Secondary schools teach mechanics, control and programming with one robot per group of pupils. They want a classroom robot built from a metal construction kit, with four wheels, an arm and a gripper. It follows a black line, finds an empty drink bottle, grips it, lifts it and stands it down elsewhere. The bottle is capped, so it may tilt on the way.

Pupils build the robot with simple hand tools, and take it apart again each year. A specialist maker of teaching kits sells it through school dealers, who stock spare parts singly. Many parts should therefore serve in several places.

It runs indoors on smooth, dry floors. Schools already own light, touch and ultrasonic sensors and plastic beams. The sensors have three 4.8 mm peg holes at 8 mm pitch and a six-pole socket with offset latch. The robot must accept both. Its programmable control unit, with display and keys, runs on AA cells that pupils change without a tool. One switch must cut the power to every motor. No edge may cut a hand.

| Need | Target or limit |
|---|---|
| Volume | 5,000 kits a year |
| Bottle | 191 mm tall; 60 mm across its waist, 80 to 110 mm above the foot; 63 mm just above that |
| Payload | 50 g |
| Lift | foot at least 200 mm above the floor |
| Driving | at least 0.5 m/s, and turning on the spot |
| Size, arm level, no bottle or cables | at most 600 x 400 mm |
| Mass with batteries | at most 4.5 kg |
| Motor supply | 12 V, rechargeable, 45 minutes of driving and gripping |
| Cost to make | at most 300 euros |

## Design

**The bottle sets the arm**

I start at the bottle, because it fixes the heights. It has a waist with a wider rib above it. If a finger lies in the waist, the rib rests on the finger's top edge and the weight doesn't hang on friction alone. So I grip it 97 mm above its foot.

One moving finger and one fixed finger are enough. Two moving fingers would centre the bottle, but they need a second servo or a linkage, and the robot can steer to the bottle anyway. Closed, the fingers stand 61.9 mm apart. The moving one touches the waist, the fixed one the rib above it, and a 50.8 mm post across the moving tip keeps the bottle from leaving forwards. A standard hobby servo gives 0.54 N m at stall, and I count on half of that for steady work. At the bottle, 61 mm from the jaw's axis, this is 0.27 / 0.061 = 4.4 N, against a weight of 0.5 N.

The jaw's servo turns with its finger while its horn is screwed to the arm. Its bracket then carries the finger directly, with no extra axle. The price is a lead that flexes.

The bottle may tilt, so I leave out a parallel linkage with its extra pivots. A plain arm on one pivot remains. With the pivot 166 mm up and the arm 7° below level, the grip stands 99 mm above the floor. The bottle's foot then touches down with a lean of about 5°, and the bottle rights itself when let go.

**Lifting with a cheap servo**

The grip is at most 179 mm from the pivot, so the payload asks 0.05 x 9.81 x 0.179 = 0.09 N m. I allow 0.34 kg for arm, gripper and touch sensor, all taken at the jaw's axis, 112 mm out: 0.37 N m. Together that is 0.46 N m, on the safe side because much of the arm lies nearer the pivot.

A servo directly on the pivot has only 0.27 N m for steady work and loses. A 2:1 gear pair gives about 0.5 N m steady and 1.0 N m at stall, and turns the servo's 180° into 90° at the arm. A 3:1 pair would be stronger but leaves 60°, and the bottle's foot would stop near 176 mm, short of 200. With 2:1 it reaches about 275 mm.

The gears have 80 and 40 teeth of module 0.8, hobbed in 6061 aluminium, 6.3 mm thick. The tangential tooth force at stall is 0.54 / 0.016 = 34 N. The large gear is screwed to a hub on a 4.7 mm stainless axle with a flat along it. Counting only the 4.2 mm circle inside that section, twice the servo's stall torque, 1.08 N m without losses, gives 74 MPa. The axle runs in sintered bronze bushings in the fixed support, and a hub on the arm's far wall drives the arm. A turned spacer sets the servo's height so that the gear centres stand 48.2 mm apart, 0.2 mm beyond the pitch circles. The play in the servo's ears trims the mesh.

Left open, these gears could pinch a finger, even with the switch off, since a sinking arm turns them. A fixed cover therefore closes them in front, and its rim follows the teeth of both gears 2 mm away. No gap beside the teeth is wider than 4 mm, even at the back, so a finger can't get into the mesh. The cover stands on the support channel behind the large gear, where the jaw's lead doesn't pass, and two screws hold it.

**A chassis that turns on the spot**

The two front wheels drive, each with its own gearmotor. Four plain wheels would have to drag the rear pair sideways. With half of 3.75 kg on that pair and a friction of 0.7, this takes 13 N at 231 mm, or 3 N m. Over a track of 323 mm, each driven tyre would have to push 9 N, yet it slips at 6.4 N. So the rear wheels get free rollers round their rims. Castors would also turn, but they swing the tail whenever the robot reverses from the bottle. I take one row of ten rollers per wheel. A second row would run smoother but double the rollers, and the cost aim decides against it; one row leaves a ripple of about half a millimetre.

Wheels of 76 mm at 150 rpm give 0.60 m/s without load. Floor drag of 5 % of the weight takes only 0.035 N m per wheel from a stall torque of 2.1 N m. Even with the whole weight on the driven pair, the tyres slip at 0.49 N m, just under the motor's steady 0.5 N m. The wheel sits straight on the gearbox's shaft, without a bearing of its own: 18 N at 13.5 mm from the boss bends the 6 mm shaft with 12 MPa. How the gearbox's bearing wears is to be tested.

The chassis is a frame of four 288 mm channels. Two controllers with flanges of 89 mm and the control unit between its 88 mm wide uprights stand side by side on the rear channel. They need 266 mm, so a 256 mm channel is too short. The battery lies behind the front cross channel, 62 mm behind the driven axle. Battery and chassis channels together hold the robot down with 84 kg mm, against 69 from arm and bottle, before the control unit at the rear adds its share.

**One hole pattern for the whole kit**

Dealers want few different parts. The sheet pieces and the gears therefore share one pattern: 8 mm holes, at 16 mm pitch along the channels, with 3.7 mm screw holes on 16 mm circles. The large holes take bushings and the spigots of hubs, so they centre shafts as well.

The sheet pieces are 2 mm aluminium 5052-H32. Steel of the same thickness would raise the four long channels from 0.46 to 1.34 kg and the robot from 3.7 to about 4.6 kg, over the limit. A long channel has 219 holes and I need 20,000 a year. Extruded channel would still need them all, and laser cutting pays for each one, so progressive dies pierce and bend them. Tumbling rounds the edges. The long channels don't fit the tumbler I plan on, so theirs are brushed to a 0.25 mm break. All are anodised.

Hubs, posts and the gear spacer come from 6061 bar. Rims and the halves of the rear wheels are moulded nylon, the tyres natural rubber, the rollers polyurethane. The two halves of a rear wheel are alike, so one mould makes both. Housings, the gear cover, beams and beam connectors are ABS. The pegs are acetal, because they must spring again and again. The connectors join 8 mm beams like the schools' own to the metal pattern, and the sensors hang on those beams. The kit brings the beams that this robot needs. The light sensor looks down from 9.5 mm above the floor.

**Power and cables**

Ten NiMH cells of 3 Ah feed a 15 A fuse, the rocker switch and then both controllers, so that one switch stops every motor. The two drive motors at stall and both servos draw about 11 A. The servo controller steps 12 V down to 6 V. The control unit has its own six AA cells behind a clip-on door. One data cable runs from it to the motor controller, a second links that to the servo controller, and three more go to the sensors. Leads to arm and jaw run in free loops.

**Building and repair**

Pupils first join rails and cross channels. The ultrasonic sensor goes in before the drives block its place. Then come the motors, wheels, switch, light sensor, support and lift servo. The arm is built with its touch sensor and fixed finger, hung on its axle, and then gets the jaw. The cover then goes over the lift gears. The control unit, controllers and battery follow, then the wiring, with the battery connected last. Each drive hub is tightened before its rim covers the set screw; a hub is reached again by taking off four screws. Releasable ties free the battery.

**Check against the brief**

- Bottle and payload: met by calculation; the grip on a soft bottle is to be tested.
- Lift: height met, about 275 mm at the upper end. Steady holding isn't shown, as 0.46 of about 0.5 N m rests on a guessed half of stall; the servo's heat must be measured, and a balancing spring added if it's too high.
- Speed: met, close to 0.59 m/s. Turning on the spot: met by the free rollers.
- Size: met, 538 mm long and 352 mm wide with the jaw closed. As the jaw swings open, these grow to 557 and 381 mm at most.
- Mass: met by estimate, 3.7 kg.
- Running time: to be tested. With the motors at steady torque (2.2 A) and both servos stalled (1.4 A), 3 Ah lasts 50 minutes.
- Sensors and beams: met; 4.76 mm pegs enter the 4.8 mm holes at 8 mm pitch, and the plugs have the offset latch. One switch: met, ahead of both controllers.
- Line and bottle: not shown; the light sensor's contrast at 9.5 mm and the echo from a round bottle are to be tested.
- Simple hand tools: met; hex keys, a 7.9 mm spanner and three screwdrivers (two cross-head, one flat) fit every screw and nut. Yearly rebuilding: to be tested on pegs and aluminium threads.
- Cells without a tool: to be tested. The door's clip needs none, but only 32 mm lie between the control unit and the rear channel for pupils' fingers. If that's too little, the unit must be pegged higher on its uprights, which have free holes above it.
- Edges: to be tested by hand on first pieces.
- Volume: the dies and moulds suit 5,000 kits a year.
- Cost: not costed; the kit must be priced against the 300 euros before release. Two equal hobby servos, no encoders, single-row rear wheels and the shared hole pattern serve it.

The weak spots are my own trades, and they stay open. Without power the arm sinks and the jaw lets go, as neither has a brake; I must ask the buyer whether schools can take that, or fit brakes. Without encoders, straight driving depends on the line; if the robot strays elsewhere, its motors need encoders, for which the controller has headers. The light sensor's small clearance keeps the robot off door sills; whether it must cross any is also for the buyer to say.

design.py (build123d, millimetres) builds the pieces and their assembly, and ends with product, the parts list, where each made piece names the folder of its shop programs. Its other words: bodies: what moves as one, the first standing still; joins: how the copies of a body hold; joints: a tree, each at 0 in the pose drawn; couples: gears, screws, belts and cables; rolls: how it runs on the floor; cables: drawn only; order: each copy with the way it comes from, and how far; show: about six seconds of the product at work; along: threaded on before the wire is fixed; yearly: how many are made in a year; spec: the ratings, loads, sizes and flows of such a product; drives: what moves each axis; tools: tool points with their payload. Part 1 of 3:

FILE: design.py
"""Classroom robot from a perforated aluminium kit: a four-wheeled chassis, a geared arm and a gripper.

x runs to the robot's rear from the front end of the rails, y to its right, z up.
"""

import math
from collections import defaultdict
from contextlib import contextmanager

from build123d import *


# The kit's hole pattern and sheet pieces
PITCH = 16  # large holes along a piece
BIG_HOLE = 8
SMALL_HOLE = 3.7  # clears a 6-32 UNC screw
RING = 8  # radius of the small holes' circle
SHEET = 2
BEND_R = 2
CORNER_R = 2
EDGE_BREAK = 0.25  # brushed onto the cut edges of a channel too long to tumble
CHANNEL = 32
HALF = CHANNEL / 2
LONG_CHANNEL, MID_CHANNEL, RISER_CHANNEL, SHORT_CHANNEL = 288, 160, 96, 32
DECK_L, DECK_W, DECK_PITCH = 192, 64, 32
BRACKET_W = 27
BRACKET_SPAN = 64  # between a flat bracket's large holes
L_REACH = 16  # from the inside of an L bracket's bend to each large hole

# Screws: 6-32 UNC, and 10-32 UNF set screws in the hubs
THREAD_D, THREAD_P, TAP_DRILL = 3.5, 0.794, 2.7
SET_D, SET_DRILL = 4.8, 4.05
SCREW_L = {"Screw 8": 7.9, "Screw 13": 12.7, "Screw 19": 19, "Screw 32": 31.8, "Screw 38": 38.1, "Button screw": 9.5}
HEAD_D, HEAD_H, HEAD_KEY = 5.7, 3.5, 2.8
BUTTON_D, BUTTON_H, BUTTON_KEY = 6.6, 1.9, 2
NUT_AF, NUT_H, NUT_WASHER = 7.9, 3.6, 0.8
HUB_SET_L, HUB_SET_KEY = 9.5, 2.4
COLLAR_SET_L, COLLAR_SET_KEY = 4.8, 1.6
TAPPING_D, TAPPING_HEAD, TAPPING_PILOT, TAPPING_CLEAR = 2.2, 4.2, 1.7, 2.4

# Axles, hubs and posts
AXLE_D, AXLE_L, AXLE_FLAT = 4.7, 100, 4.2
AXLE_BORE, MOTOR_BORE = 4.75, 6
HUB_D, HUB_T, SPIGOT_D, SPIGOT_H = 22.5, 8, 7.9, 2
COLLAR_D, COLLAR_T = 12, 6.4
BUSH_D, BUSH_L, BUSH_FLANGE_D, BUSH_FLANGE = 7.9, 11, 10, 1
SPACER_D, SPACER_BORE, SPACER_T = 9.5, 4.9, 3.2
END_PLAY = 0.2
STANDOFF = BUSH_FLANGE + END_PLAY + SPACER_T  # from a channel's wall to the hub beside it
POST_D, POST_THREAD, POST_DRILLED = 6.35, 10, 13  # 1/4 inch bar
SHORT_POST, MID_POST, LONG_POST = 16, 25.4, 50.8
GEAR_SPACER_T, GEAR_SPACER_BORE, GEAR_SPACER_SPIGOT = 12.7, 5, 1.6  # sets the gears 0.2 beyond their pitch circles
EDGE = 0.4  # chamfer on turned pieces

# Lift gears
MODULE, PRESSURE_ANGLE, BACKLASH = 0.8, 20, 0.08
GEAR_TEETH, PINION_TEETH, GEAR_T = 80, 40, 6.3
GEAR_HOLE, GEAR_HOLE_R, GEAR_HOLES = 6, 20.5, 8
GEAR_COVER_H, GEAR_COVER_WALL, GEAR_COVER_GAP = 26, 2, 2  # height above the support channel's wall; room beside the teeth
GEAR_COVER_RIM, GEAR_COVER_FOOT_R, GEAR_COVER_BOSS = 10, 12, 9  # the rim begins this far from that wall

# Gearmotor and its mount
GEARBOX_D, GEARBOX_L, CAN_D, CAN_L, SHAFT_OFFSET = 37, 25, 35, 42, 8
SHAFT_D, SHAFT_FLAT, SHAFT_L, BOSS_D, BOSS_H = 5.97, 5.5, 30, 12, 6
MOTOR_CAP_L = 12
MOUNT_L, MOUNT_W, MOUNT_SPAN, MOUNT_AXIS, MOUNT_RING = 74, 12, 64, 20.5, 45
MOUNT_SOLID, MOUNT_EAR, MOUNT_SLIT, MOUNT_SLIT_Z = 25, 27.5, 2, 19.5

# Wheels
WHEEL_R = 38
RIM_IN, RIM_OUT = -13, 16  # the rim's faces, from the hub's
RIM_BORE_R, RIM_SEAT_R, RIM_FLANGE_R, RIM_FLANGE, RIM_WEB = 27, 30, 33, 2.5, 3.5
RIM_HOLE, RIM_HOLE_R, RIM_HOLES = 7, 19, 8
TYRE_EDGE_R, TYRE_STRETCH = 34.5, 0.7
ROLLERS, ROLLER_R, ROLLER_L, ROLLER_PLAY = 10, 5.5, 13.4, 0.3
ROLLER_ORBIT = WHEEL_R - ROLLER_R
ROLLER_PIN_D, ROLLER_PIN_L = 2, 18
OMNI_R, OMNI_HALF, OMNI_WALL, OMNI_HUB_R = 36.7, 5.5, 2, 11.8
OMNI_SCREW_R, OMNI_SCREW_SINK, OMNI_SCREW_ANGLE = 19.5, 1.5, 30

# Standard servo, about its output: the underside of its ears lies on z = 0
SERVO_L, SERVO_W, SERVO_UP, SERVO_DOWN, SERVO_MID = 39.8, 19.8, 10, 27.5, -10
SERVO_EARS, SERVO_EAR_T, SERVO_HOLES = 54.5, 2.5, (48, 10)
SERVO_LEAD_Z, SERVO_EAR_HOLE, SERVO_EAR_SLOT = -23, 4.2, 1.3
HORN_D, HORN_T, HORN_TOP = 24, 2, 14.5
HORN_PLATE_T, HORN_SCREW_L, HORN_THREAD = 3.5, 12, 7.5
HORN_FACE = HORN_TOP + HORN_PLATE_T
SERVO_BACK, SERVO_TOE = 16, -11  # the bracket's back, and the tips of its ears
SERVO_BRACKET_TOP = SERVO_EAR_T + SHEET
SERVO_BRACKET_L, SERVO_GAP, SERVO_RELIEF, SERVO_NOTCH_Z = 59, 40.6, 2, -0.5
SERVO_PATTERN_X, SERVO_PATTERN_Z = 12, -10  # each way from the servo's middle

# Plastic beams and pegs: LEGO Technic sizes
STUD, BEAM_W, BEAM_H, PEG_HOLE, PEG_SINK_D, PEG_SINK = 8, 7.8, 7.4, 4.8, 5.7, 0.9
BEAM_CORE_D, BEAM_CORE_Y, BEAM_CORE_DEPTH = 1.3, 2, 3  # round pockets
PEG_D, PEG_BORE, PEG_COLLAR_D, PEG_COLLAR, PEG_SLIT, PEG_SLIT_L = 4.76, 3, 5.6, 1.4, 1, 6.6  # the body clears the holes
PEG_BARB, PEG_LIP_W, PEG_NOSE, PEG_LEAD, PEG_RAMP = 0.2, 2.8, 0.4, 30, 25  # the lips click into the sinks, and ramp out again
PEG_RIB, PEG_RIB_W, PEG_RIB_L, PEG_RIB_AT, PEG_RIB_RAMP = 0.05, 1, 1.2, 2, 10  # friction ribs, only where the wall springs
PEG_GATE_FLAT = 2.25  # from the axis: a flat on the collar keeps the gate's vestige clear of the sinks
PEG_WINDOW, PEG_WINDOW_L, PEG_WINDOW_Z = 2.2, 7, 4.4  # through a long peg's middle
CROSS_W, CROSS_T = 4.8, 1.8
PAD_TEETH, PAD_MODULE, PAD_T, PAD_AXLE_L = 20, 1, 8, 15
CONNECTOR_D, CONNECTOR_BASE, SLEEVE_L, SLEEVE_W, SLEEVE_H, SLEEVE_Z = 25, 2, 24, 11.2, 11.4, 6
SLEEVE_HOLE, SLEEVE_CHAMFER = 5, 0.3  # the pegs pass freely, and grip only in the beam
DRAFT = 0.6
SHUT_OFF = 3  # lean of an opening's edges, along which the mould's halves shut on each other
INSIDE_R = 1  # between the walls of a housing, half their thickness

# Sensors, about the middle of their rear face
SENSOR_L, SENSOR_W, SENSOR_H, SENSOR_SKIN = 44, 23, 22, (5, 33)
SENSOR_HOLE_X, SENSOR_HOLE_Z = 3, 15
PLUNGER_OUT, PLUNGER_PRESSED, PLUNGER_TRAVEL = 3.8, 2.5, 3

# Six-pole data plug and socket (RJ12 with its latch set off)
PLUG_W, PLUG_H, PLUG_L, PLUG_IN = 9.6, 6.6, 16, 10
LATCH_Y, LATCH_W = 3, 3
SOCKET_W, SOCKET_H, SOCKET_L, SOCKET_AXIS = 12.2, 12, 13, 4.9
# The standard pattern of the 13 mm 6P6C board jack (as MJEA-660X1): pins at 1.02 in two rows 2.54 apart, two locking posts 12 apart
SOCKET_PINS = [(-10.84 + 2.54 * (k % 2), 1.02 * (2.5 - k)) for k in range(6)]
SOCKET_POSTS = [(-6, -6), (-6, 6)]
SOCKET_PIN_HOLE, SOCKET_POST_HOLE = 0.9, 2.3
PORT_W, PORT_H, PORT_Z = 10.8, 10.2, 6.1  # window before a socket; its middle above the board

# Controllers, about the middle of their underside
BOX, BOX_LOW, BOX_HIGH, BOX_STEP, BOX_WALL, BOX_BASE = 72, 14, 24, 6, 2, 2.5
BOX_DRAFT, BOX_CORNER = 1.5, 3.2
BOX_ROOM_CORNER = 2
BOX_FLANGE_L, BOX_FLANGE_W, BOX_HOLE_Y = 42, 89, 40
BOARD_T, BOX_BOARD, BOX_BOARD_Z, PIN_HOLE = 1.6, 67, 5, 1
BOX_SCREWS = [(x, y) for x in (-20, 27) for y in (-29.5, 29.5)]
BOX_SCREW_SINK, BOSS = 2, 5
BOX_SOCKET_X, BOX_SOCKET_Y = 33.3, 15
TERMINAL_X, TERMINAL_Y, TERMINAL_PITCH, TERMINAL_HOLE, TERMINAL_MOUTH = -29.6, 17, 5, 1.3, 3.6
MOTOR_TERMINALS, SERVO_TERMINALS = (-TERMINAL_Y, TERMINAL_Y), (-TERMINAL_Y,)
HEADER_PITCH = 2.54
SERVO_HEADERS = [(-27, 24 - 5 * k) for k in range(6)]
ENCODER_HEADERS = [(-26.5, y) for y in (-1.7, 1.7)]
LAMP_AT = (-20.5, -22.5)

# Brick, about the middle of its underside
BRICK_L, BRICK_W, BRICK_H, BRICK_BODY, BRICK_SEAM, BRICK_WALL = 112, 72, 40, 97, 22, 2
BRICK_DECK = 19.5
BRICK_CAP_W, BRICK_CAP_TOP, BRICK_CAP_WALL, BRICK_CAP_FLANGE = 65, 37.8, 1.6, 1.3
GATE_POCKET = (2.2, 4, 0.6)  # in the cover, for the vestige of each cap's gate
PANEL_X, PANEL_L, PANEL_TOP = 25, 22, 35  # two panels of the case rise into each side of the cover
SKIRT_L, SKIRT_T, SKIRT_Z, SEAM_GAP = 2 * PANEL_X - PANEL_L, 1.1, 17, 0.2  # between them the cover laps down over the case
BRICK_PEG_X, BRICK_PEG_Z = 18, (6, 14)
BRICK_BOARD_L, BRICK_BOARD_W, BRICK_BOARD_BODY, BRICK_BOARD_END = 108, 66.6, 87, 61.2
BRICK_SCREWS = [(x, y) for x in (-36, 36) for y in (-30.2, 30.2)]
DOOR_RESTS = [(x, y) for x in (-42, 42) for y in (-32.4, 32.4)]  # ribs that the cells' door lies on
TONGUE_Y, TONGUE_W, TONGUE_T, TONGUE_X = 16, 8, 1.4, (43.5, 47.6)  # they hook the door into the case's rear wall
CLIP_W, CLIP_T, CLIP_R, CLIP_X, CLIP_Z = 12, 1.2, 1, -47.5, 13.5  # the door's U spring, about the middle of its bow
CLIP_CATCH, CLIP_LEAD, SILL_X, SILL_Z, POCKET_Z, POCKET_WALL = 0.7, 30, -50.4, 6.5, 4.5, 1.6  # its barb, and the sill that it lies on
BRICK_SOCKET_X = 54.1
BRICK_PORTS = [-22.5, -7.5, 7.5, 22.5]
USB_Y, USB_W, USB_H = -21, 12.6, 11.2  # window for a USB B socket
DISPLAY_X, DISPLAY_WINDOW, DISPLAY_L, DISPLAY_W = 23, (26, 41), 31, 48
DISPLAY_PINS = [(DISPLAY_X - DISPLAY_L / 2 + 1.5, HEADER_PITCH * (k - 3.5)) for k in range(8)]
KEYS = [("Enter key", -8, 0, 0), ("Back key", -20, 0, 0), ("Arrow key", -8, 12, 90), ("Arrow key", -8, -12, -90)]
KEY_Z, KEY_H, KEY_SOCKET, KEY_STEM, KEY_SWITCH_H, KEY_TRAVEL = 36, 5, 2.6, 3.5, 15, 0.3
KEY_GROOVE_X, KEY_GROOVE_L, KEY_GROOVE_W, KEY_GROOVE_DEPTH = 3.5, 13, 1, 0.3
KEY_FLANGE, KEY_FLANGE_T = 0.9, 1.2  # keeps a key under the cover
KEY_PINS = [(x, y) for y in (2.25, -2.25) for x in (-3.25, 3.25)]
CELL_D, CELL_L, CELL_PITCH, HOLDER_L, HOLDER_W, HOLDER_H = 14.3, 50.3, 14.6, 89.6, 55, 13  # size AA
HOLDER_SCREWS = [(-2 * CELL_PITCH, 0), (2 * CELL_PITCH, 0)]
HOLDER_BOSS_H = 7.5  # they also locate the board
CELL_SOCKET_AT, CELL_SOCKET, CELL_PLUG_TOP = (-27, 30.2), (5.9, 4.5, 6), 8  # JST PH, under the board beside the holder
CELL_POLES, CELL_PIN_HOLE = (-1, 1), 0.8

# Supply
PACK_CELL, PACK_H, PACK_WAIST, PACK_EDGE = 23, 45, 2, 1.5
TIE_W, TIE_T, TIE_HEAD = 4.8, 1.3, (8, 8, 5.6)
SWITCH_RIM, SWITCH_CUT, SWITCH_DEPTH, SWITCH_TILT, SWITCH_TABS = (32, 16), (28.5, 13), 17, 8, (-1, 9)
SWITCH_CORNER = 0.5
SPADE_L = 20
FUSE_L, POWER_PLUG_L, TAPE_L = 38, 36, 19

# Where things stand
RAIL_Y = LONG_CHANNEL / 2 - HALF
RAIL_Z = WHEEL_R + CHANNEL
CROSS_Z = RAIL_Z + CHANNEL
RISER_Z = CROSS_Z + CHANNEL
SUPPORT_Z = RISER_Z + CHANNEL
FRONT_CROSS_X, REAR_CROSS_X = 64, 224
MOUNT_X, OMNI_X = 48, 272
MOUNT_Y = RAIL_Y + RING
GEARBOX_Y, DRIVE_HUB_Y = MOUNT_Y + MOUNT_W / 2, 160
MOTOR_TURN = math.degrees(math.acos((MOUNT_AXIS - HALF) / SHAFT_OFFSET))  # in its clamp, until the chassis stands level; both alike
DRIVE_X = MOUNT_X - SHAFT_OFFSET * math.sin(math.radians(MOTOR_TURN))
SUPPORT_Y = -64
RISER_Y = -LONG_CHANNEL / 2 + RISER_CHANNEL / 2
SUPPORT_X = FRONT_CROSS_X - (MID_CHANNEL / 2 - HALF)
PIVOT_X = SUPPORT_X - PITCH
PINION_AT = (SUPPORT_X + SERVO_MID + SERVO_PATTERN_X - PIVOT_X, -HALF - GEAR_SPACER_T - SERVO_BACK)  # from the large gear's axis
GEAR_COVER_X = SUPPORT_X + 2 * PITCH  # the middle of its foot
ARM_TILT = 9
SET_DOWN = -16  # the lift from there that stands the bottle on the floor
LIFT_LOW = SET_DOWN - 6  # the servo's end lies 12 of its degrees further; horn spline and gear teeth together index it within 2
ARM_X = -48  # the arm channel's middle, from the pivot
ARM_Y = SUPPORT_Y + CHANNEL + STANDOFF + BUSH_FLANGE
WRIST_X = ARM_X - (MID_CHANNEL / 2 - HALF)
JAW_Y = ARM_Y - HALF - MID_POST - SHEET - L_REACH
SWITCH_X = 144
SENSOR_BEAM_Y, SENSOR_BEAM_X = -16, -32
SONAR_BEAM_Y, SONAR_X = 80, 24  # low and to the right, where gripper and carried bottle stay outside its 15 degree cone
MOTOR_BOX_Y, SERVO_BOX_Y = 0, -96
BRICK_Y, BRICK_POST_X = 96, 248
PACK_X = FRONT_CROSS_X + HALF + PACK_CELL  # against the front cross channel's web
TIE_Y, BELT_HOLE_Y = PITCH, 4 * PITCH  # the large holes that the pack's ties pass
FIXED_FINGER_Y = ARM_Y + HALF + SHEET + L_REACH
GRIP_R = (FIXED_FINGER_Y - BRACKET_W / 2 - JAW_Y - SERVO_BACK - SHEET) / 2  # half the room between the fingers
FINGER_POST_X = SERVO_MID - SERVO_PATTERN_X - BRACKET_SPAN - RING  # from the jaw's axis
BOTTLE_HELD_AT, BOTTLE_LEAN, BOTTLE_SHOULDER = 97, 2, 1.5
WAIST_R, BULGE_R = GRIP_R - BOTTLE_SHOULDER / 2, GRIP_R + BOTTLE_SHOULDER / 2
GRIP = (FINGER_POST_X + POST_D / 2 + WAIST_R, SERVO_BACK + SHEET + WAIST_R, SERVO_PATTERN_Z)

X, Y, Z = Vector(1, 0, 0), Vector(0, 1, 0), Vector(0, 0, 1)
UP = (Align.CENTER, Align.CENTER, Align.MIN)
DOWN = (Align.CENTER, Align.CENTER, Align.MAX)
SLOPE = math.tan(math.radians(DRAFT))


def polar(r, angle):
    return r * math.cos(math.radians(angle)), r * math.sin(math.radians(angle))


def rosette(x, y, count):
    """A large hole with small ones round it, as (x, y, diameter)."""
    ring = [polar(RING, 360 * k / count) for k in range(count)]
    return [(x, y, BIG_HOLE), *((x + u, y + v, SMALL_HOLE) for u, v in ring)]


def channel_holes(length):
    """The pattern of one face: eight small holes at every fourth large one, four halfway between."""
    return [hole for k in range(length // PITCH - 1) for hole in rosette(PITCH * (k + 1) - length / 2, 0, (8, 0, 4, 0)[k % 4])]


def deck_holes():
    columns = [DECK_PITCH * (k + 0.5) - DECK_L / 2 for k in range(DECK_L // DECK_PITCH)]
    return [hole for x in columns for y in (-DECK_PITCH / 2, DECK_PITCH / 2) for hole in rosette(x, y, 8)]


def flat_holes():
    return rosette(-BRACKET_SPAN / 2, 0, 4) + rosette(BRACKET_SPAN / 2, 0, 4)


def circles(holes, plane=Plane.XY):
    with BuildSketch(plane) as sketch:
        for d in {d for _, _, d in holes}:
            with Locations(*[(x, y) for x, y, size in holes if size == d]):
                Circle(d / 2)
    return sketch.sketch


def tooth_outline(module, teeth, backlash):
    """Involute teeth, the first one on +x."""
    pitch_r = module * teeth / 2
    base_r, root_r, tip_r = pitch_r * math.cos(math.radians(PRESSURE_ANGLE)), pitch_r - 1.25 * module, pitch_r + module

    def involute(r):
        a = math.acos(min(base_r / r, 1))
        return math.tan(a) - a

    def half_angle(r):
        return math.degrees((math.pi * module / 2 - backlash) / (2 * pitch_r) + involute(pitch_r) - involute(r))

    flank = (root_r, pitch_r, tip_r)
    with BuildSketch() as outline:
        with BuildLine():
            for k in range(teeth):
                middle, gap = 360 * k / teeth, 360 / teeth
                rise = [polar(r, middle - half_angle(r)) for r in flank]
                fall = [polar(r, middle + half_angle(r)) for r in flank]
                ThreePointArc(*rise)
                ThreePointArc(rise[-1], polar(tip_r, middle), fall[-1])
                ThreePointArc(*fall)
                ThreePointArc(fall[0], polar(root_r, middle + gap / 2), polar(root_r, middle + gap - half_angle(root_r)))
        make_face()
    return outline.sketch


# Sheet pieces


def channel(length, edge_break=0.0):
    """Along x about its middle, the web below."""
    with BuildPart() as part:
        with BuildSketch(Plane.YZ):
            with Locations((0, HALF)):
                RectangleRounded(CHANNEL, 2 * CHANNEL, BEND_R + SHEET)
                RectangleRounded(CHANNEL - 2 * SHEET, 2 * CHANNEL - 2 * SHEET, BEND_R, mode=Mode.SUBTRACT)
            Rectangle(CHANNEL, CHANNEL, mode=Mode.INTERSECT)
        extrude(amount=length / 2, both=True)
        fillet(part.edges().filter_by(Axis.Y).group_by(Axis.Z)[-1], CORNER_R)
        if edge_break:
            cut = part.faces().filter_by(lambda f: abs(f.center().X) > length / 2 - CORNER_R or f.center().Z > HALF - CORNER_R)
            chamfer(cut.edges().filter_by(lambda e: abs(e.length - SHEET) > 1e-4), edge_break)
        extrude(circles(channel_holes(length), Plane.XZ), amount=HALF, both=True, mode=Mode.SUBTRACT)
        extrude(circles(channel_holes(length), Plane.XY.offset(-HALF)), amount=SHEET, mode=Mode.SUBTRACT)
        if edge_break:
            chamfer([edge for face in part.faces() for hole in face.inner_wires() for edge in hole.edges()], edge_break)
    return part.part


def make_channel_288():
    return channel(LONG_CHANNEL, EDGE_BREAK)


def make_channel_160():
    return channel(MID_CHANNEL)


def make_channel_96():
    return channel(RISER_CHANNEL)


def make_channel_32():
    return channel(SHORT_CHANNEL)


def make_deck_plate():
    with BuildPart() as part:
        with BuildSketch():
            RectangleRounded(DECK_L, DECK_W, CORNER_R)
        extrude(amount=SHEET)
        extrude(circles(deck_holes()), amount=SHEET, mode=Mode.SUBTRACT)
    return part.part


def make_flat_bracket():
    with BuildPart() as part:
        with BuildSketch():
            SlotCenterToCenter(BRACKET_SPAN, BRACKET_W)
        extrude(amount=SHEET)
        extrude(circles(flat_holes()), amount=SHEET, mode=Mode.SUBTRACT)
    return part.part


def make_switch_plate():
    with BuildPart() as part:
        add(make_flat_bracket())
        with BuildSketch():
            RectangleRounded(*SWITCH_CUT, SWITCH_CORNER)
        extrude(amount=SHEET, mode=Mode.SUBTRACT)
    return part.part


def make_l_bracket():
    """One leg lies on z = 0 with its large hole at the origin; the other rises at +x."""
    outside = L_REACH + SHEET
    upright = Plane((L_REACH, 0, outside), x_dir=Y, z_dir=X)
    with BuildPart() as part:
        with BuildSketch(Plane.XZ) as section:
            Polygon((0, 0), (outside, 0), (outside, outside), (L_REACH, outside), (L_REACH, SHEET), (0, SHEET), align=None)
            fillet(section.vertices().sort_by_distance((outside, 0))[0], BEND_R + SHEET)
            fillet(section.vertices().sort_by_distance((L_REACH, SHEET))[0], BEND_R)
        extrude(amount=BRACKET_W / 2, both=True)
        for leg in (Plane.XY, upright):
            with BuildSketch(leg):
                Circle(BRACKET_W / 2)
            extrude(amount=SHEET)
            extrude(circles(rosette(0, 0, 4), leg), amount=SHEET, mode=Mode.SUBTRACT)
    return part.part


def servo_screws():
    return [(SERVO_MID + u * SERVO_HOLES[0] / 2, v * SERVO_HOLES[1] / 2) for u in (-1, 1) for v in (-1, 1)]


def servo_back_holes():
    return [hole for u in (-1, 1) for hole in rosette(SERVO_MID + u * SERVO_PATTERN_X, SERVO_PATTERN_Z, 4)]


def make_servo_bracket():
    """In the servo's coordinates: two ears that lie on the servo's, and a back with two hole patterns."""
    inside, top, foot = SERVO_BACK - SHEET, SERVO_BRACKET_TOP, SERVO_PATTERN_Z - BRACKET_W / 2
    back = Plane.XZ.offset(-SERVO_BACK)
    with BuildPart() as part:
        with BuildSketch(Plane.YZ.offset(SERVO_MID)) as section:
            Polygon((SERVO_TOE, top), (SERVO_TOE, SERVO_EAR_T), (inside, SERVO_EAR_T), (inside, foot), (SERVO_BACK, foot), (SERVO_BACK, top), align=None)
            fillet(section.vertices().sort_by_distance((SERVO_BACK, top))[0], BEND_R + SHEET)
            fillet(section.vertices().sort_by_distance((inside, SERVO_EAR_T))[0], BEND_R)
        extrude(amount=SERVO_BRACKET_L / 2, both=True)
        with Locations((SERVO_MID, 0, SERVO_NOTCH_Z)):
            Box(SERVO_GAP, 4 * SERVO_BACK, BRACKET_W, align=UP, mode=Mode.SUBTRACT)
        with BuildSketch(back):
            with Locations((SERVO_MID, SERVO_PATTERN_Z)):
                RectangleRounded(SERVO_GAP - 2 * SERVO_RELIEF, BRACKET_W, CORNER_R)
        extrude(amount=SHEET)
        fillet(part.edges().filter_by(Axis.Z).group_by(Axis.Y)[0], CORNER_R)
        fillet(part.edges().filter_by(Axis.Y).group_by(Axis.Z)[0], CORNER_R)
        extrude(circles(servo_back_holes(), back), amount=SHEET, mode=Mode.SUBTRACT)
        extrude(circles([(x, y, SMALL_HOLE) for x, y in servo_screws()]), amount=top, mode=Mode.SUBTRACT)
    return part.part


HORN_HOLE = 3.1  # for the horn's M3 screw


def make_horn_plate():
    """Its spigot centres the pinion or the jaw's bracket."""
    with BuildPart() as part:
        Cylinder(HORN_D / 2, HORN_PLATE_T, align=UP)
        chamfer(part.edges().filter_by(GeomType.CIRCLE), EDGE)
        Cylinder(SPIGOT_D / 2, HORN_PLATE_T + SPIGOT_H, align=UP)
        chamfer(part.edges().group_by(Axis.Z)[-1], EDGE)
        Hole(HORN_HOLE / 2)
        with PolarLocations(RING, 4):
            Hole(THREAD_D / 2)
    return part.part


# Turned and cut pieces


def gear(teeth, lightening):
    with BuildPart() as part:
        extrude(tooth_outline(MODULE, teeth, BACKLASH), amount=GEAR_T)
        holes = rosette(0, 0, 4) + [(*polar(GEAR_HOLE_R, 360 * k / lightening), GEAR_HOLE) for k in range(lightening)]
        extrude(circles(holes), amount=GEAR_T, mode=Mode.SUBTRACT)
        chamfer(part.edges().filter_by(GeomType.CIRCLE).filter_by(lambda e: abs(e.radius - BIG_HOLE / 2) < 1e-4), EDGE)
    return part.part


def make_gear_80():
    return gear(GEAR_TEETH, GEAR_HOLES)


def make_gear_40():
    return gear(PINION_TEETH, 0)


SET_ANGLE = 45  # a hub's set screw lies between two of its tapped holes
SET_WAY = Vector(*polar(1, SET_ANGLE))


def hub(bore):
    """The face that carries a gear or wheel lies on z = 0, the spigot above it."""
    with BuildPart() as part:
        Cylinder(HUB_D / 2, HUB_T, align=DOWN)
        chamfer(part.edges().filter_by(GeomType.CIRCLE), EDGE)
        Cylinder(SPIGOT_D / 2, SPIGOT_H, align=UP)
        chamfer(part.edges().group_by(Axis.Z)[-1], EDGE)
        Hole(bore / 2)
        with PolarLocations(RING, 4):
            Hole(THREAD_D / 2)
        with BuildSketch(Plane((0, 0, -HUB_T / 2), z_dir=SET_WAY)):
            Circle(SET_D / 2)
        extrude(amount=HUB_D, mode=Mode.SUBTRACT)
    return part.part


def make_axle_hub():
    return hub(AXLE_BORE)


def make_motor_hub():
    return hub(MOTOR_BORE)


def make_collar():
    with BuildPart() as part:
        Cylinder(COLLAR_D / 2, COLLAR_T, align=DOWN)
        chamfer(part.edges().filter_by(GeomType.CIRCLE), EDGE)
        Hole(AXLE_BORE / 2)
        with BuildSketch(Plane((0, 0, -COLLAR_T / 2), z_dir=SET_WAY)):
            Circle(THREAD_D / 2)
        extrude(amount=COLLAR_D, mode=Mode.SUBTRACT)
    return part.part


def make_gear_spacer():
    """A spigot at each end enters the large holes of channel and servo bracket."""
    with BuildPart() as part:
        Cylinder(HUB_D / 2, GEAR_SPACER_T, align=UP)
        chamfer(part.edges().filter_by(GeomType.CIRCLE), EDGE)
        with Locations((0, 0, GEAR_SPACER_T / 2)):
            Cylinder(SPIGOT_D / 2, GEAR_SPACER_T + 2 * GEAR_SPACER_SPIGOT)
        ends = part.edges().group_by(Axis.Z)
        chamfer(ends[0] + ends[-1], EDGE)
        with Locations((0, 0, GEAR_SPACER_T / 2)):
            Hole(GEAR_SPACER_BORE / 2)
            with PolarLocations(RING, 4):
                Hole(SMALL_HOLE / 2)
    return part.part


def post(length):
    """Tapped from both ends; the short ones are drilled through."""
    with BuildPart() as part:
        Cylinder(POST_D / 2, length, align=UP)
        chamfer(part.edges().filter_by(GeomType.CIRCLE), EDGE)
        for end in (Plane.XY.offset(length), Plane((0, 0, 0), z_dir=-Z)):
            with Locations(end):
                Cylinder(THREAD_D / 2, POST_THREAD, align=DOWN, mode=Mode.SUBTRACT)
                Cylinder(TAP_DRILL / 2, POST_DRILLED, align=DOWN, mode=Mode.SUBTRACT)
    return part.part


def make_post_16():
    return post(SHORT_POST)


def make_post_25():
    return post(MID_POST)


def make_post_51():
    return post(LONG_POST)


def make_axle():
    """Along z from 0, the flat toward +x."""
    with BuildPart() as part:
        Cylinder(AXLE_D / 2, AXLE_L, align=UP)
        chamfer(part.edges().filter_by(GeomType.CIRCLE), EDGE)
        with Locations((AXLE_FLAT, 0, 0)):
            Box(AXLE_D, AXLE_D, AXLE_L, align=UP, mode=Mode.SUBTRACT)
    return part.part


def make_bushing():
    """The flange stands on z = 0."""
    with BuildPart() as part:
        Cylinder(BUSH_FLANGE_D / 2, BUSH_FLANGE, align=UP)
        Cylinder(BUSH_D / 2, BUSH_L - BUSH_FLANGE, align=DOWN)
        chamfer(part.edges().group_by(Axis.Z)[0], 0.3)
        Hole(AXLE_BORE / 2)
    return part.part


def make_spacer():
    with BuildPart() as part:
        with BuildSketch():
            Circle(SPACER_D / 2)
            Circle(SPACER_BORE / 2, mode=Mode.SUBTRACT)
        extrude(amount=SPACER_T)
    return part.part


def mount_outline():
    """The motor mount across its bore, the foot on y = 0."""
    with BuildSketch() as outline:
        Rectangle(MOUNT_L / 2, MOUNT_SOLID, align=(Align.MAX, Align.MIN))
        Rectangle(MOUNT_L / 2, MOUNT_EAR, align=(Align.MIN, Align.MIN))
        with Locations((0, MOUNT_AXIS)):
            Circle(MOUNT_RING / 2)
        Rectangle(MOUNT_L, MOUNT_RING, align=(Align.CENTER, Align.MIN), mode=Mode.INTERSECT)
        fillet(outline.vertices().filter_by(lambda v: v.Y > MOUNT_AXIS and abs(v.X) < MOUNT_L / 2 - 1), 4)
        fillet(outline.vertices().filter_by(lambda v: abs(v.X) > MOUNT_L / 2 - 1), 1)
    return outline.sketch


def make_motor_mount():
    with BuildPart() as part:
        extrude(mount_outline(), amount=MOUNT_W / 2, both=True)
        with Locations((0, MOUNT_AXIS)):
            Hole(GEARBOX_D / 2)
        with Locations((MOUNT_L / 2, MOUNT_SLIT_Z)):
            Box(MOUNT_L, MOUNT_SLIT, MOUNT_W, mode=Mode.SUBTRACT)
        extrude(circles([(u * MOUNT_SPAN / 2, 0, SMALL_HOLE) for u in (-1, 1)], Plane.XZ), amount=-MOUNT_RING, mode=Mode.SUBTRACT)
    return part.part


# Wheels


def make_rim():
    """About z, which points outward; the web lies on the hub at z = 0."""
    shoulder = RIM_OUT - RIM_FLANGE
    with BuildPart() as part:
        with BuildSketch(Plane.XZ) as section:
            Polygon(
                (BIG_HOLE / 2, 0), (RIM_BORE_R - 0.3, 0), (RIM_BORE_R, RIM_IN), (RIM_SEAT_R - (shoulder - RIM_IN) * SLOPE, RIM_IN),
                (RIM_SEAT_R, shoulder), (RIM_FLANGE_R, shoulder), (RIM_FLANGE_R - 0.1, RIM_OUT), (RIM_BORE_R, RIM_OUT),
                (RIM_BORE_R - 0.3, RIM_WEB), (BIG_HOLE / 2 + 0.05, RIM_WEB), align=None)
            fillet(section.vertices().filter_by(lambda v: RIM_BORE_R - 1 < v.X < RIM_BORE_R + 1), 1)
        revolve(axis=Axis.Z)
        with Locations((0, 0, RIM_WEB / 2)):
            with PolarLocations(RING, 4):
                Hole(SMALL_HOLE / 2)
        with PolarLocations(RIM_HOLE_R, RIM_HOLES, 180 / RIM_HOLES):
            Cone(RIM_HOLE / 2, RIM_HOLE / 2 + 0.1, RIM_WEB, align=UP, mode=Mode.SUBTRACT)
    return part.part


def make_tyre():
    shoulder, seat, lip = RIM_OUT - RIM_FLANGE, RIM_SEAT_R - TYRE_STRETCH, RIM_FLANGE_R - TYRE_STRETCH
    with BuildPart() as part:
        with BuildSketch(Plane.XZ) as section:
            with BuildLine():
                Polyline((TYRE_EDGE_R, RIM_IN), (seat - (shoulder - RIM_IN) * SLOPE, RIM_IN), (seat, shoulder), (lip, shoulder), (lip + 0.05, RIM_OUT), (TYRE_EDGE_R, RIM_OUT))
                ThreePointArc((TYRE_EDGE_R, RIM_OUT), (WHEEL_R, (RIM_IN + RIM_OUT) / 2), (TYRE_EDGE_R, RIM_IN))
            make_face()
            fillet(section.vertices().filter_by(lambda v: abs(v.X - TYRE_EDGE_R) < 0.01), 1.5)
        revolve(axis=Axis.Z)
    return part.part


def omni_screws(turn=0):
    return [polar(OMNI_SCREW_R, OMNI_SCREW_ANGLE + turn + 120 * k) for k in range(3)]


def make_omni_half():
    """Two alike, face to face on z = 0, trap the rollers' pins; each takes three screws and gives three."""
    window_r, room = ROLLER_ORBIT - ROLLER_R - 0.5, OMNI_HALF - OMNI_WALL
    with BuildPart() as part:
        Cone(OMNI_R, OMNI_R - 0.1, OMNI_HALF, align=UP)
        fillet(part.edges().group_by(Axis.Z)[-1], 3.5)
        with BuildSketch():
            with PolarLocations(window_r + WHEEL_R / 2, ROLLERS):
                RectangleRounded(WHEEL_R, ROLLER_L + 2 * ROLLER_PLAY, 0.8)
        extrude(amount=OMNI_HALF, taper=-DRAFT, mode=Mode.SUBTRACT)
        with BuildSketch():  # hollow between hub and rim
            Circle(window_r - OMNI_WALL)
            Circle(OMNI_HUB_R, mode=Mode.SUBTRACT)
            with Locations(*omni_screws(), *omni_screws(60)):
                Circle(3.2, mode=Mode.SUBTRACT)
        extrude(amount=room, taper=1, mode=Mode.SUBTRACT)
        with PolarLocations(ROLLER_ORBIT, ROLLERS):
            Cylinder(ROLLER_PIN_D / 2, ROLLER_PIN_L + 0.2, rotation=(90, 0, 0), mode=Mode.SUBTRACT)
        extrude(circles(rosette(0, 0, 8)), amount=OMNI_HALF, taper=-DRAFT, mode=Mode.SUBTRACT)
        with Locations(*[(x, y, OMNI_HALF) for x, y in omni_screws()]):
            CounterBoreHole(TAPPING_CLEAR / 2, TAPPING_HEAD / 2 + 0.15, OMNI_SCREW_SINK)
        with Locations(*omni_screws(60)):
            Hole(TAPPING_PILOT / 2)
    return part.part


def make_roller():
    """A barrel that follows the wheel's circle."""
    end_r, bore = math.sqrt(WHEEL_R**2 - (ROLLER_L / 2) ** 2) - ROLLER_ORBIT, ROLLER_PIN_D / 2 + 0.12
    with BuildPart() as part:
        with BuildSketch(Plane.XZ) as section:
            with BuildLine():
                Polyline((end_r, -ROLLER_L / 2), (bore, -ROLLER_L / 2), (bore, ROLLER_L / 2), (end_r, ROLLER_L / 2))
                ThreePointArc((end_r, ROLLER_L / 2), (ROLLER_R, 0), (end_r, -ROLLER_L / 2))
            make_face()
            fillet(section.vertices().group_by(Axis.X)[-1], 0.8)
        revolve(axis=Axis.Z)
    return part.part


# Plastic beams, pegs and their connector


def beam(*legs):
    """Holes along z, the first at the origin; each leg is (holes, angle)."""
    holes = {(round(x, 3), round(y, 3)) for count, angle in legs for x, y in (polar(STUD * k, angle) for k in range(count))}
    with BuildPart() as part:
        for count, angle in legs:
            with BuildSketch():
                with Locations(polar(STUD * (count - 1) / 2, angle)):
                    SlotCenterToCenter(STUD * (count - 1), BEAM_H, rotation=angle)
            extrude(amount=BEAM_W / 2, both=True, taper=DRAFT)
        with Locations(*sorted(holes)):
            Hole(PEG_HOLE / 2)
            with Locations(*[Plane(way * BEAM_W / 2, z_dir=-way) for way in (Z, -Z)]):
                Cone(PEG_SINK_D / 2 + 0.05, PEG_SINK_D / 2, PEG_SINK, align=UP, mode=Mode.SUBTRACT)
        for count, angle in legs:  # cored out between the holes
            webs = [Rot(0, 0, angle) * Pos(STUD * (k + 0.5), y) for k in range(count - 1) for y in (-BEAM_CORE_Y, BEAM_CORE_Y)]
            with Locations(*webs), Locations(*[Plane(way * BEAM_W / 2, z_dir=-way) for way in (Z, -Z)]):
                Cone(BEAM_CORE_D / 2, BEAM_CORE_D / 2 - 0.05, BEAM_CORE_DEPTH, align=UP, mode=Mode.SUBTRACT)
    return part.part


def make_beam_3():
    return beam((3, 0))


def make_beam_5():
    return beam((5, 0))


def make_beam_7():
    return beam((7, 0))


def make_beam_9():
    return beam((9, 0))


def make_beam_15():
    return beam((15, 0))


def make_bent_beam():
    return beam((5, 0), (3, 90))


def peg_ends(studs):
    return -STUD + 0.2, STUD * (studs - 1) - 0.2


def peg_swell(start, end, rise, slopes, width):
    """A lip or rib on both halves of a peg, at its full rise from start to end, with a ramp at each of them."""
    root, crest = PEG_D / 2 - PEG_BARB, PEG_D / 2 + rise
    runs = [(crest - root) / math.tan(math.radians(slope)) for slope in slopes]
    with BuildPart() as swell:
        with BuildSketch(Plane.XZ):
            Polygon((root, start - runs[0]), *[(crest, z) for z in sorted({start, end})], (root, end + runs[1]), align=None)
        revolve(axis=Axis.Z)
        with Locations((0, 0, start)):
            Box(width, 2 * STUD, 2 * STUD, mode=Mode.INTERSECT)
    return swell.part


def peg(studs):
    """A hollow friction peg along z, slit at both ends and, if long, slotted in the middle; its collar lies on z = 0."""
    low, high = peg_ends(studs)
    middles = [PEG_WINDOW_Z] * (studs - 2)
    with BuildPart() as part:
        with Locations((0, 0, low)):
            Cylinder(PEG_D / 2, high - low, align=UP)
        chamfer(part.edges().filter_by(GeomType.CIRCLE), PEG_NOSE / 2)
        Cylinder(PEG_COLLAR_D / 2, PEG_COLLAR)
        with Locations((0, PEG_GATE_FLAT, 0)):
            Box(STUD, STUD, PEG_COLLAR, align=(Align.CENTER, Align.MIN, Align.CENTER), mode=Mode.SUBTRACT)
        for crest, slopes in ((low + PEG_NOSE, (PEG_LEAD, PEG_RAMP)), (high - PEG_NOSE, (PEG_RAMP, PEG_LEAD))):
            add(peg_swell(crest, crest, PEG_BARB, slopes, PEG_LIP_W))
        for z in (low + PEG_RIB_AT, high - PEG_RIB_AT, *middles):
            add(peg_swell(z - PEG_RIB_L / 2, z + PEG_RIB_L / 2, PEG_RIB, (PEG_RIB_RAMP, PEG_RIB_RAMP), PEG_RIB_W))
        with Locations((0, 0, low)):
            Box(STUD, STUD, high - low, align=UP, mode=Mode.INTERSECT)
        for end, way in ((low, Z), (high, -Z)):
            with Locations(Plane((0, 0, end), x_dir=X, z_dir=way)):
                Cone(PEG_BORE / 2, PEG_BORE / 2 - (high - low) / 2 * SLOPE, (high - low) / 2, align=UP, mode=Mode.SUBTRACT)
                Box(PEG_COLLAR_D, PEG_SLIT, PEG_SLIT_L, align=UP, mode=Mode.SUBTRACT)
        for z in middles:
            with Locations((0, 0, z)):
                Box(PEG_COLLAR_D, PEG_WINDOW, PEG_WINDOW_L, mode=Mode.SUBTRACT)
    return part.part


def make_short_peg():
    return peg(2)


def make_long_peg():
    return peg(3)


def cross(plane, grow=0.0):
    with BuildSketch(plane) as section:
        Rectangle(CROSS_W + grow, CROSS_T + grow)
        Rectangle(CROSS_T + grow, CROSS_W + grow)
        Circle((CROSS_W + grow) / 2, mode=Mode.INTERSECT)
    return section.sketch


def make_pad_axle():
    with BuildPart() as part:
        extrude(cross(Plane.XY, 0.06), amount=PAD_AXLE_L)
    return part.part


def make_pad_gear():
    """A double bevel gear that serves as the touch sensor's pad."""
    tip_r = PAD_MODULE * (PAD_TEETH / 2 + 1)
    with BuildPart() as part:
        extrude(tooth_outline(PAD_MODULE, PAD_TEETH, 0.1), amount=PAD_T / 2, both=True)
        with BuildSketch(Plane.XZ):
            Polygon((0, -PAD_T / 2), (tip_r - 2.5, -PAD_T / 2), (tip_r + 0.5, -1.5), (tip_r + 0.5, 1.5), (tip_r - 2.5, PAD_T / 2), (0, PAD_T / 2), align=None)
        revolve(axis=Axis.Z, mode=Mode.INTERSECT)
        for way in (Z, -Z):
            with BuildSketch(Plane(way * PAD_T / 2, z_dir=-way)):
                Circle(tip_r - 4)
                Circle(CROSS_W / 2 + 1.4, mode=Mode.SUBTRACT)
            extrude(amount=PAD_T / 2 - 1, taper=2, mode=Mode.SUBTRACT)
        extrude(cross(Plane.XY), amount=PAD_T, both=True, mode=Mode.SUBTRACT)
    return part.part


def sleeve_bore(way, past=0.0):
    """Half of the room for a beam in the connector, from its middle outward."""
    with BuildPart() as bore:
        with BuildSketch(Plane((0, 0, SLEEVE_Z), x_dir=Y, z_dir=way)):
            Rectangle(BEAM_W + 0.1, BEAM_H + 0.1)
        extrude(amount=SLEEVE_L / 2 + past, taper=-DRAFT)
    return bore.part


def make_connector():
    """A round foot for two screws, and a sleeve along x in which two pegs lock a beam."""
    with BuildPart() as part:
        Cylinder(CONNECTOR_D / 2, CONNECTOR_BASE, align=UP)
        with BuildSketch():
            RectangleRounded(SLEEVE_L, SLEEVE_W, 0.4)
        extrude(amount=SLEEVE_H, taper=DRAFT)
        fillet(part.edges().filter_by(Axis.X).group_by(Axis.Z)[-1], 0.3)
        for x in (-3.8, 3.8):  # four ribs
            with BuildSketch(Plane.YZ.offset(x)):
                Polygon((-11, CONNECTOR_BASE), (11, CONNECTOR_BASE), (SLEEVE_W / 2 - 0.5, 5), (0.5 - SLEEVE_W / 2, 5), align=None)
            extrude(amount=0.6, both=True)
        with Locations((0, -RING, CONNECTOR_BASE), (0, RING, CONNECTOR_BASE)):
            Hole(SMALL_HOLE / 2)
            Cone(HEAD_D / 2 + 0.1, HEAD_D / 2 + 0.25, SLEEVE_H, align=UP, mode=Mode.SUBTRACT)
        for way in (X, -X):
            add(sleeve_bore(way, 1), mode=Mode.SUBTRACT)
        Hole(SLEEVE_HOLE / 2)
        extrude(circles([(x, SLEEVE_Z, SLEEVE_HOLE) for x in (-STUD, STUD)], Plane.XZ), amount=SLEEVE_W, both=True, mode=Mode.SUBTRACT)
        mouths = [Plane((x, side * SLEEVE_W / 2, SLEEVE_Z), z_dir=side * Y) for x in (-STUD, STUD) for side in (-1, 1)]
        with Locations(Plane.XY.offset(SLEEVE_H), *mouths):
            Cone(SLEEVE_HOLE / 2 - SLEEVE_CHAMFER, SLEEVE_HOLE / 2 + SLEEVE_CHAMFER, 2 * SLEEVE_CHAMFER, align=DOWN, mode=Mode.SUBTRACT)
    return part.part


# Cover of the lift gears


def drum(r, height):
    with BuildPart() as part:
        Cone(r, r - height * SLOPE, height, align=UP)
        chamfer(part.edges().group_by(Axis.Z)[-1], EDGE)
    return part.part


def make_gear_cover():
    """Its foot stands on the support channel's wall at z = 0, the large gear's axis at the origin; a rim follows the teeth of both gears."""
    gear_r, pinion_r = (MODULE * (teeth / 2 + 1) + GEAR_COVER_GAP for teeth in (GEAR_TEETH, PINION_TEETH))
    foot = GEAR_COVER_X - PIVOT_X
    rooms = [(0, 0, gear_r), (*PINION_AT, pinion_r), (foot, 0, GEAR_COVER_FOOT_R)]
    screws = [(foot - RING, 0), (foot + RING, 0)]
    foot_r, lean = GEAR_COVER_FOOT_R + GEAR_COVER_WALL, GEAR_COVER_RIM * SLOPE
    with BuildPart() as part:
        for x, y, r in rooms:
            with Locations((x, y, GEAR_COVER_RIM)):
                add(drum(r + GEAR_COVER_WALL, GEAR_COVER_H - GEAR_COVER_RIM))
        with Locations((foot, 0, 0)):  # the mould parts at the rim; below it the core forms the foot's wall on both sides
            Cone(foot_r - lean, foot_r, GEAR_COVER_RIM, align=UP)
        for x, y, r in rooms:  # down to the channel's wall, so that the core draws out past the foot
            with Locations((x, y, 0)):
                add(drum(r + lean, GEAR_COVER_H - GEAR_COVER_WALL), mode=Mode.SUBTRACT)
        with Locations(*[(x, y, 0) for x, y in screws]):
            Cone(GEAR_COVER_BOSS / 2 - 0.2, GEAR_COVER_BOSS / 2, GEAR_COVER_H - GEAR_COVER_WALL / 2, align=UP)
        extrude(circles([(x, y, SMALL_HOLE) for x, y in screws]), amount=GEAR_COVER_H, mode=Mode.SUBTRACT)
    return part.part


# Controllers

BOX_BOARD_TOP = BOX_BOARD_Z + BOARD_T


def pilot_hole(depth):
    """Cored from below for a tapping screw."""
    with BuildPart() as hole:
        Cone(TAPPING_PILOT / 2 + 0.03, TAPPING_PILOT / 2 + 0.03 - depth * SLOPE, depth, align=UP)
    return hole.part


def make_controller_base():
    with BuildPart() as part:
        with BuildSketch():
            RectangleRounded(BOX, BOX, 3)
            RectangleRounded(BOX_FLANGE_L, BOX_FLANGE_W, 3)
            with GridLocations(PITCH, 2 * BOX_HOLE_Y, 3, 2):
                Circle(SMALL_HOLE / 2, mode=Mode.SUBTRACT)
        extrude(amount=BOX_BASE)
        with Locations(*BOX_SCREWS):
            Cylinder(BOSS / 2 + 0.7, BOX_BOARD_Z, align=UP)
            Hole(TAPPING_CLEAR / 2)
            Cylinder(TAPPING_HEAD / 2 + 0.2, BOX_SCREW_SINK, align=UP, mode=Mode.SUBTRACT)
    return part.part


def box_body(inset):
    """The stepped cover, or with inset the room under it."""
    corner, lean = BOX_ROOM_CORNER if inset else BOX_CORNER, math.tan(math.radians(BOX_DRAFT))
    foot, cove = BOX_STEP + inset + (BOX_LOW - inset - BOX_BASE) * lean, INSIDE_R + inset
    with BuildPart() as body:
        for front, top in ((-BOX / 2, BOX_LOW), (BOX_STEP, BOX_HIGH)):
            with BuildSketch(Plane.XY.offset(BOX_BASE)):
                with Locations(((front + BOX / 2) / 2, 0)):
                    RectangleRounded(BOX / 2 - front - 2 * inset, BOX - 2 * inset, corner)
            extrude(amount=top - inset - BOX_BASE, taper=BOX_DRAFT)
            if inset:
                fillet(body.edges().group_by(Axis.Z)[-1], INSIDE_R)
        if not inset:
            fillet(body.edges().group_by(Axis.Z)[-1], 1.2)
        with BuildSketch(Plane.XZ) as section:  # the step's foot is rounded
            with Locations((foot, BOX_LOW - inset)):
                Polygon((0, 0), (-cove, 0), (cove, -cove), (cove * lean, cove), align=None)
            fillet(section.vertices().sort_by_distance((foot, BOX_LOW - inset))[0], cove)
        extrude(amount=BOX / 2 - inset - corner, both=True)
    return body.part


def box_ports():
    with BuildSketch(Plane.YZ.offset(BOX / 2 - 2 * BOX_WALL)) as ports:
        with Locations(*[(y, BOX_BOARD_TOP + PORT_Z) for y in (-BOX_SOCKET_Y, BOX_SOCKET_Y)]):
            RectangleRounded(PORT_W, PORT_H, 0.5)
    return ports.sketch


def terminal_windows(terminals):
    with BuildPart() as windows:
        with BuildSketch(Plane.XY.offset(BOX_BOARD_TOP)):
            with Locations(*[(TERMINAL_X - 4, y) for y in terminals]):
                Rectangle(16, 4 * TERMINAL_PITCH + 0.6)
        extrude(amount=BOX_LOW, taper=-SHUT_OFF)
    return windows.part


def controller_cover(terminals, headers, header_pins):
    with BuildPart() as part:
        add(box_body(0))
        add(box_body(BOX_WALL), mode=Mode.SUBTRACT)
        for x, y in BOX_SCREWS:
            roof = (BOX_HIGH if x > BOX_STEP else BOX_LOW) - BOX_WALL
            with Locations((x, y, BOX_BOARD_TOP)):
                Cone(BOSS / 2 - 0.2, BOSS / 2, roof - BOX_BOARD_TOP + 0.5, align=UP)
                add(pilot_hole(roof - BOX_BOARD_TOP), mode=Mode.SUBTRACT)
        add(terminal_windows(terminals), mode=Mode.SUBTRACT)
        with BuildSketch(Plane.XY.offset(BOX_LOW)):
            with Locations(*headers):
                Rectangle(header_pins * HEADER_PITCH + 0.8, 3.5 if header_pins == 4 else 3.2)
            with Locations(LAMP_AT):
                Circle(1.7)
        extrude(amount=-BOX_WALL, mode=Mode.SUBTRACT)
        extrude(box_ports(), amount=2 * BOX_WALL, mode=Mode.SUBTRACT)
    return part.part


def make_motor_cover():
    return controller_cover(MOTOR_TERMINALS, ENCODER_HEADERS, 4)


def make_servo_cover():
    return controller_cover(SERVO_TERMINALS, SERVO_HEADERS, 3)


def terminal_pins(y):
    return [(TERMINAL_X, y + TERMINAL_PITCH * (1.5 - k)) for k in range(4)]


def header_pins(x, y, count):
    return [(x + HEADER_PITCH * (k - (count - 1) / 2), y) for k in range(count)]


def socket_pins(x, y, pattern=SOCKET_PINS):
    """The pins of a socket whose mouth is at x and looks away from the board's middle."""
    way = math.copysign(1, x)
    return [(x + way * u, y + way * v) for u, v in pattern]


def socket_holes(x, y):
    return [(*p, SOCKET_PIN_HOLE) for p in socket_pins(x, y)] + [(*p, SOCKET_POST_HOLE) for p in socket_pins(x, y, SOCKET_POSTS)]


def controller_board_outline():
    with BuildSketch() as outline:
        RectangleRounded(BOX_BOARD, BOX_BOARD, 2)
    return outline.sketch


def controller_board(terminals, headers, count):
    pins = [p for x, y in headers for p in header_pins(x, y, count)] + header_pins(*LAMP_AT, 2)
    holes = [(*p, PIN_HOLE) for p in pins] + [(*p, TERMINAL_HOLE) for y in terminals for p in terminal_pins(y)]
    holes += [hole for y in (-BOX_SOCKET_Y, BOX_SOCKET_Y) for hole in socket_holes(BOX_SOCKET_X, y)]
    with BuildPart() as part:
        extrude(controller_board_outline(), amount=BOARD_T)
        extrude(circles(holes + [(*p, TAPPING_CLEAR) for p in BOX_SCREWS]), amount=BOARD_T, mode=Mode.SUBTRACT)
    return part.part


def make_motor_board():
    return controller_board(MOTOR_TERMINALS, ENCODER_HEADERS, 4)


def make_servo_board():
    return controller_board(SERVO_TERMINALS, SERVO_HEADERS, 3)


# Brick

BRICK_BOARD_TOP = BRICK_SEAM + BOARD_T
BAY_ROOF = BRICK_DECK - BRICK_WALL

BAY_L, BAY_W, BAY_CORNER = BRICK_BODY - 5, BRICK_W - 5, 1.4
CAP_ROOT = BRICK_BODY / 2 - BRICK_WALL - 0.3  # the flanges lie behind the cover's end wall


def brick_peg_holes(side, past=0.0):
    with BuildPart() as holes:
        with Locations(*[Plane((BRICK_PEG_X, side * BRICK_W / 2, z), z_dir=side * Y) for z in BRICK_PEG_Z]):
            Cylinder(PEG_HOLE / 2, STUD, align=DOWN)
            Cylinder(PEG_SINK_D / 2, PEG_SINK, align=DOWN)
            if past:
                Cylinder(PEG_SINK_D / 2, past, align=UP)
    return holes.part


def door_windows(side, past=0.0):
    """Through the case's end wall: at the rear for the door's tongues, at the front for its clip's barb."""
    with BuildPart() as windows:
        with BuildSketch(Plane.YZ.offset(BAY_L / 2 - 1 if side > 0 else SILL_X + 1)):
            if side > 0:
                with Locations((-TONGUE_Y, BRICK_WALL - 0.1), (TONGUE_Y, BRICK_WALL - 0.1)):
                    Rectangle(TONGUE_W + 0.6, TONGUE_T + 0.6, align=(Align.CENTER, Align.MIN))
            else:
                with Locations((0, SILL_Z)):
                    Rectangle(CLIP_W + 0.4, 3.5, align=(Align.CENTER, Align.MIN))
        extrude(amount=side * (4 + past))
    return windows.part


def skirt_rooms(past=0.0):
    """Where the cover's skirts lie on the case."""
    with BuildPart() as rooms:
        with Locations(*[(0, side * (BRICK_W + past) / 2, SKIRT_Z - SEAM_GAP) for side in (-1, 1)]):
            Box(SKIRT_L + SEAM_GAP, 2 * SKIRT_T + SEAM_GAP + past, BRICK_DECK - SKIRT_Z + SEAM_GAP, align=UP)
    return rooms.part


def side_panels(gap=0.0, grow=0.0):
    """The case's four panels, or with gap and grow the notches for them in the cover."""
    length, height = PANEL_L - SEAM_GAP + 2 * gap, PANEL_TOP - BRICK_SEAM + gap
    with BuildPart() as panels:
        with BuildSketch(Plane.XY.offset(BRICK_SEAM)):
            with GridLocations(2 * PANEL_X, BRICK_W - BRICK_WALL, 2, 2):
                Rectangle(2 * PANEL_L, BRICK_WALL + 2 * grow)
        extrude(amount=height, taper=DRAFT)
        with BuildSketch(Plane.XZ):
            with Locations((-PANEL_X, BRICK_SEAM), (PANEL_X, BRICK_SEAM)):
                Trapezoid(length, height, 90 - SHUT_OFF, align=(Align.CENTER, Align.MIN))
        extrude(amount=BRICK_W, both=True, mode=Mode.INTERSECT)
    return panels.part


def board_tray():
    """The room between the case's low walls, above its deck."""
    length, width, depth = BRICK_BODY - 2 * BRICK_WALL, BRICK_W - 2 * BRICK_WALL, BRICK_SEAM - BRICK_DECK
    with BuildPart() as tray:
        with Locations((0, 0, BRICK_DECK)):
            Box(length, width, depth, align=UP)
        fillet(tray.edges().filter_by(Axis.X).group_by(Axis.Z)[0], INSIDE_R)
        with Locations((0, 0, BRICK_DECK)):
            Box(BRICK_L, BRICK_CAP_W + 0.4, depth, align=UP)
    return tray.part


def cell_bay():
    with BuildPart() as bay:
        with BuildSketch(Plane((0, 0, BAY_ROOF), x_dir=X, z_dir=-Z)):
            RectangleRounded(BAY_L, BAY_W, BAY_CORNER)
        extrude(amount=BAY_ROOF, taper=-DRAFT)
        fillet(bay.edges().group_by(Axis.Z)[-1], INSIDE_R)
    return bay.part


def make_brick_case():
    """A deck with the cells' bay below it and the board above; its ends run on as shelves under the port caps."""
    with BuildPart() as part:
        with BuildSketch(Plane.XY.offset(BRICK_DECK)) as outline:
            RectangleRounded(BRICK_BODY, BRICK_W, 2)
        extrude(amount=BRICK_SEAM - BRICK_DECK)
        extrude(outline.sketch, amount=BRICK_DECK, dir=-Z, taper=DRAFT)
        fillet(part.edges().group_by(Axis.Z)[0], 1)
        with BuildSketch(Plane.XY.offset(BAY_ROOF)):
            RectangleRounded(BRICK_L, BRICK_CAP_W, 1)
        extrude(amount=BRICK_WALL)
        fillet(part.edges().filter_by(Axis.Y).filter_by_position(Axis.Z, BAY_ROOF - 0.1, BAY_ROOF + 0.1).sort_by_distance((0, 0, 0))[:2], INSIDE_R)  # the shelves' roots
        add(board_tray(), mode=Mode.SUBTRACT)
        with Locations((0, 0, BRICK_DECK)):
            Box(SKIRT_L + SEAM_GAP, BRICK_W, BRICK_SEAM - BRICK_DECK, align=UP, mode=Mode.SUBTRACT)
        add(skirt_rooms(), mode=Mode.SUBTRACT)
        add(side_panels())
        with BuildSketch(Plane.XY.offset(BAY_ROOF)):  # pocket for the door's clip
            with Locations((SILL_X, 0)):
                RectangleRounded(2 * POCKET_WALL + 0.4, CLIP_W + 0.8 + 2 * POCKET_WALL, 1)
                Rectangle(-SILL_X - BAY_L / 2, CLIP_W + 0.8 + 2 * POCKET_WALL, align=(Align.MIN, Align.CENTER))
        extrude(amount=BAY_ROOF - POCKET_Z, dir=-Z, taper=DRAFT)
        add(cell_bay(), mode=Mode.SUBTRACT)
        with BuildSketch(Plane((0, 0, BAY_ROOF), x_dir=X, z_dir=-Z)):
            with Locations((SILL_X + (BAY_ROOF - SILL_Z) * SLOPE, 0)):
                Rectangle(STUD, CLIP_W + 0.5, align=(Align.MIN, Align.CENTER))
        extrude(amount=BAY_ROOF, taper=-DRAFT, mode=Mode.SUBTRACT)
        with BuildSketch(Plane((0, 0, BAY_ROOF), x_dir=X, z_dir=-Z)):  # pillars for the pegs
            with Locations(*[(BRICK_PEG_X, side * (BRICK_W / 2 - 4.2)) for side in (-1, 1)]):
                Rectangle(STUD, 5.6)
        extrude(amount=BAY_ROOF - BRICK_WALL, taper=DRAFT)
        with BuildSketch(Plane.XY.offset(BAY_ROOF)):
            with Locations(*DOOR_RESTS):
                Rectangle(1.4, 4)
        extrude(amount=BAY_ROOF - BRICK_WALL, dir=-Z, taper=DRAFT)
        for screws, hole, height in ((BRICK_SCREWS, TAPPING_CLEAR, BRICK_SEAM - BRICK_DECK), (HOLDER_SCREWS, TAPPING_PILOT, HOLDER_BOSS_H)):
            with Locations(*[(x, y, BRICK_DECK) for x, y in screws]):
                Cone(BOSS / 2, BOSS / 2 - 0.1, height, align=UP)
                Cylinder(hole / 2, 2 * height, mode=Mode.SUBTRACT)
        with BuildSketch(Plane.XY.offset(BAY_ROOF)):  # for the cells' socket
            with Locations(CELL_SOCKET_AT):
                RectangleRounded(CELL_SOCKET[0] + 1.2, CELL_SOCKET[1] + 1, 0.5)
        extrude(amount=BRICK_WALL, both=True, mode=Mode.SUBTRACT)
        for side in (-1, 1):
            add(brick_peg_holes(side), mode=Mode.SUBTRACT)
            add(door_windows(side), mode=Mode.SUBTRACT)
    return part.part


CLIP_SPREAD = 0.3  # of the free leg, from the bow down; the other has half of it
CLIP_FACE = CLIP_X - CLIP_R - CLIP_T - CLIP_SPREAD
BARB_Z = SILL_Z + 0.1
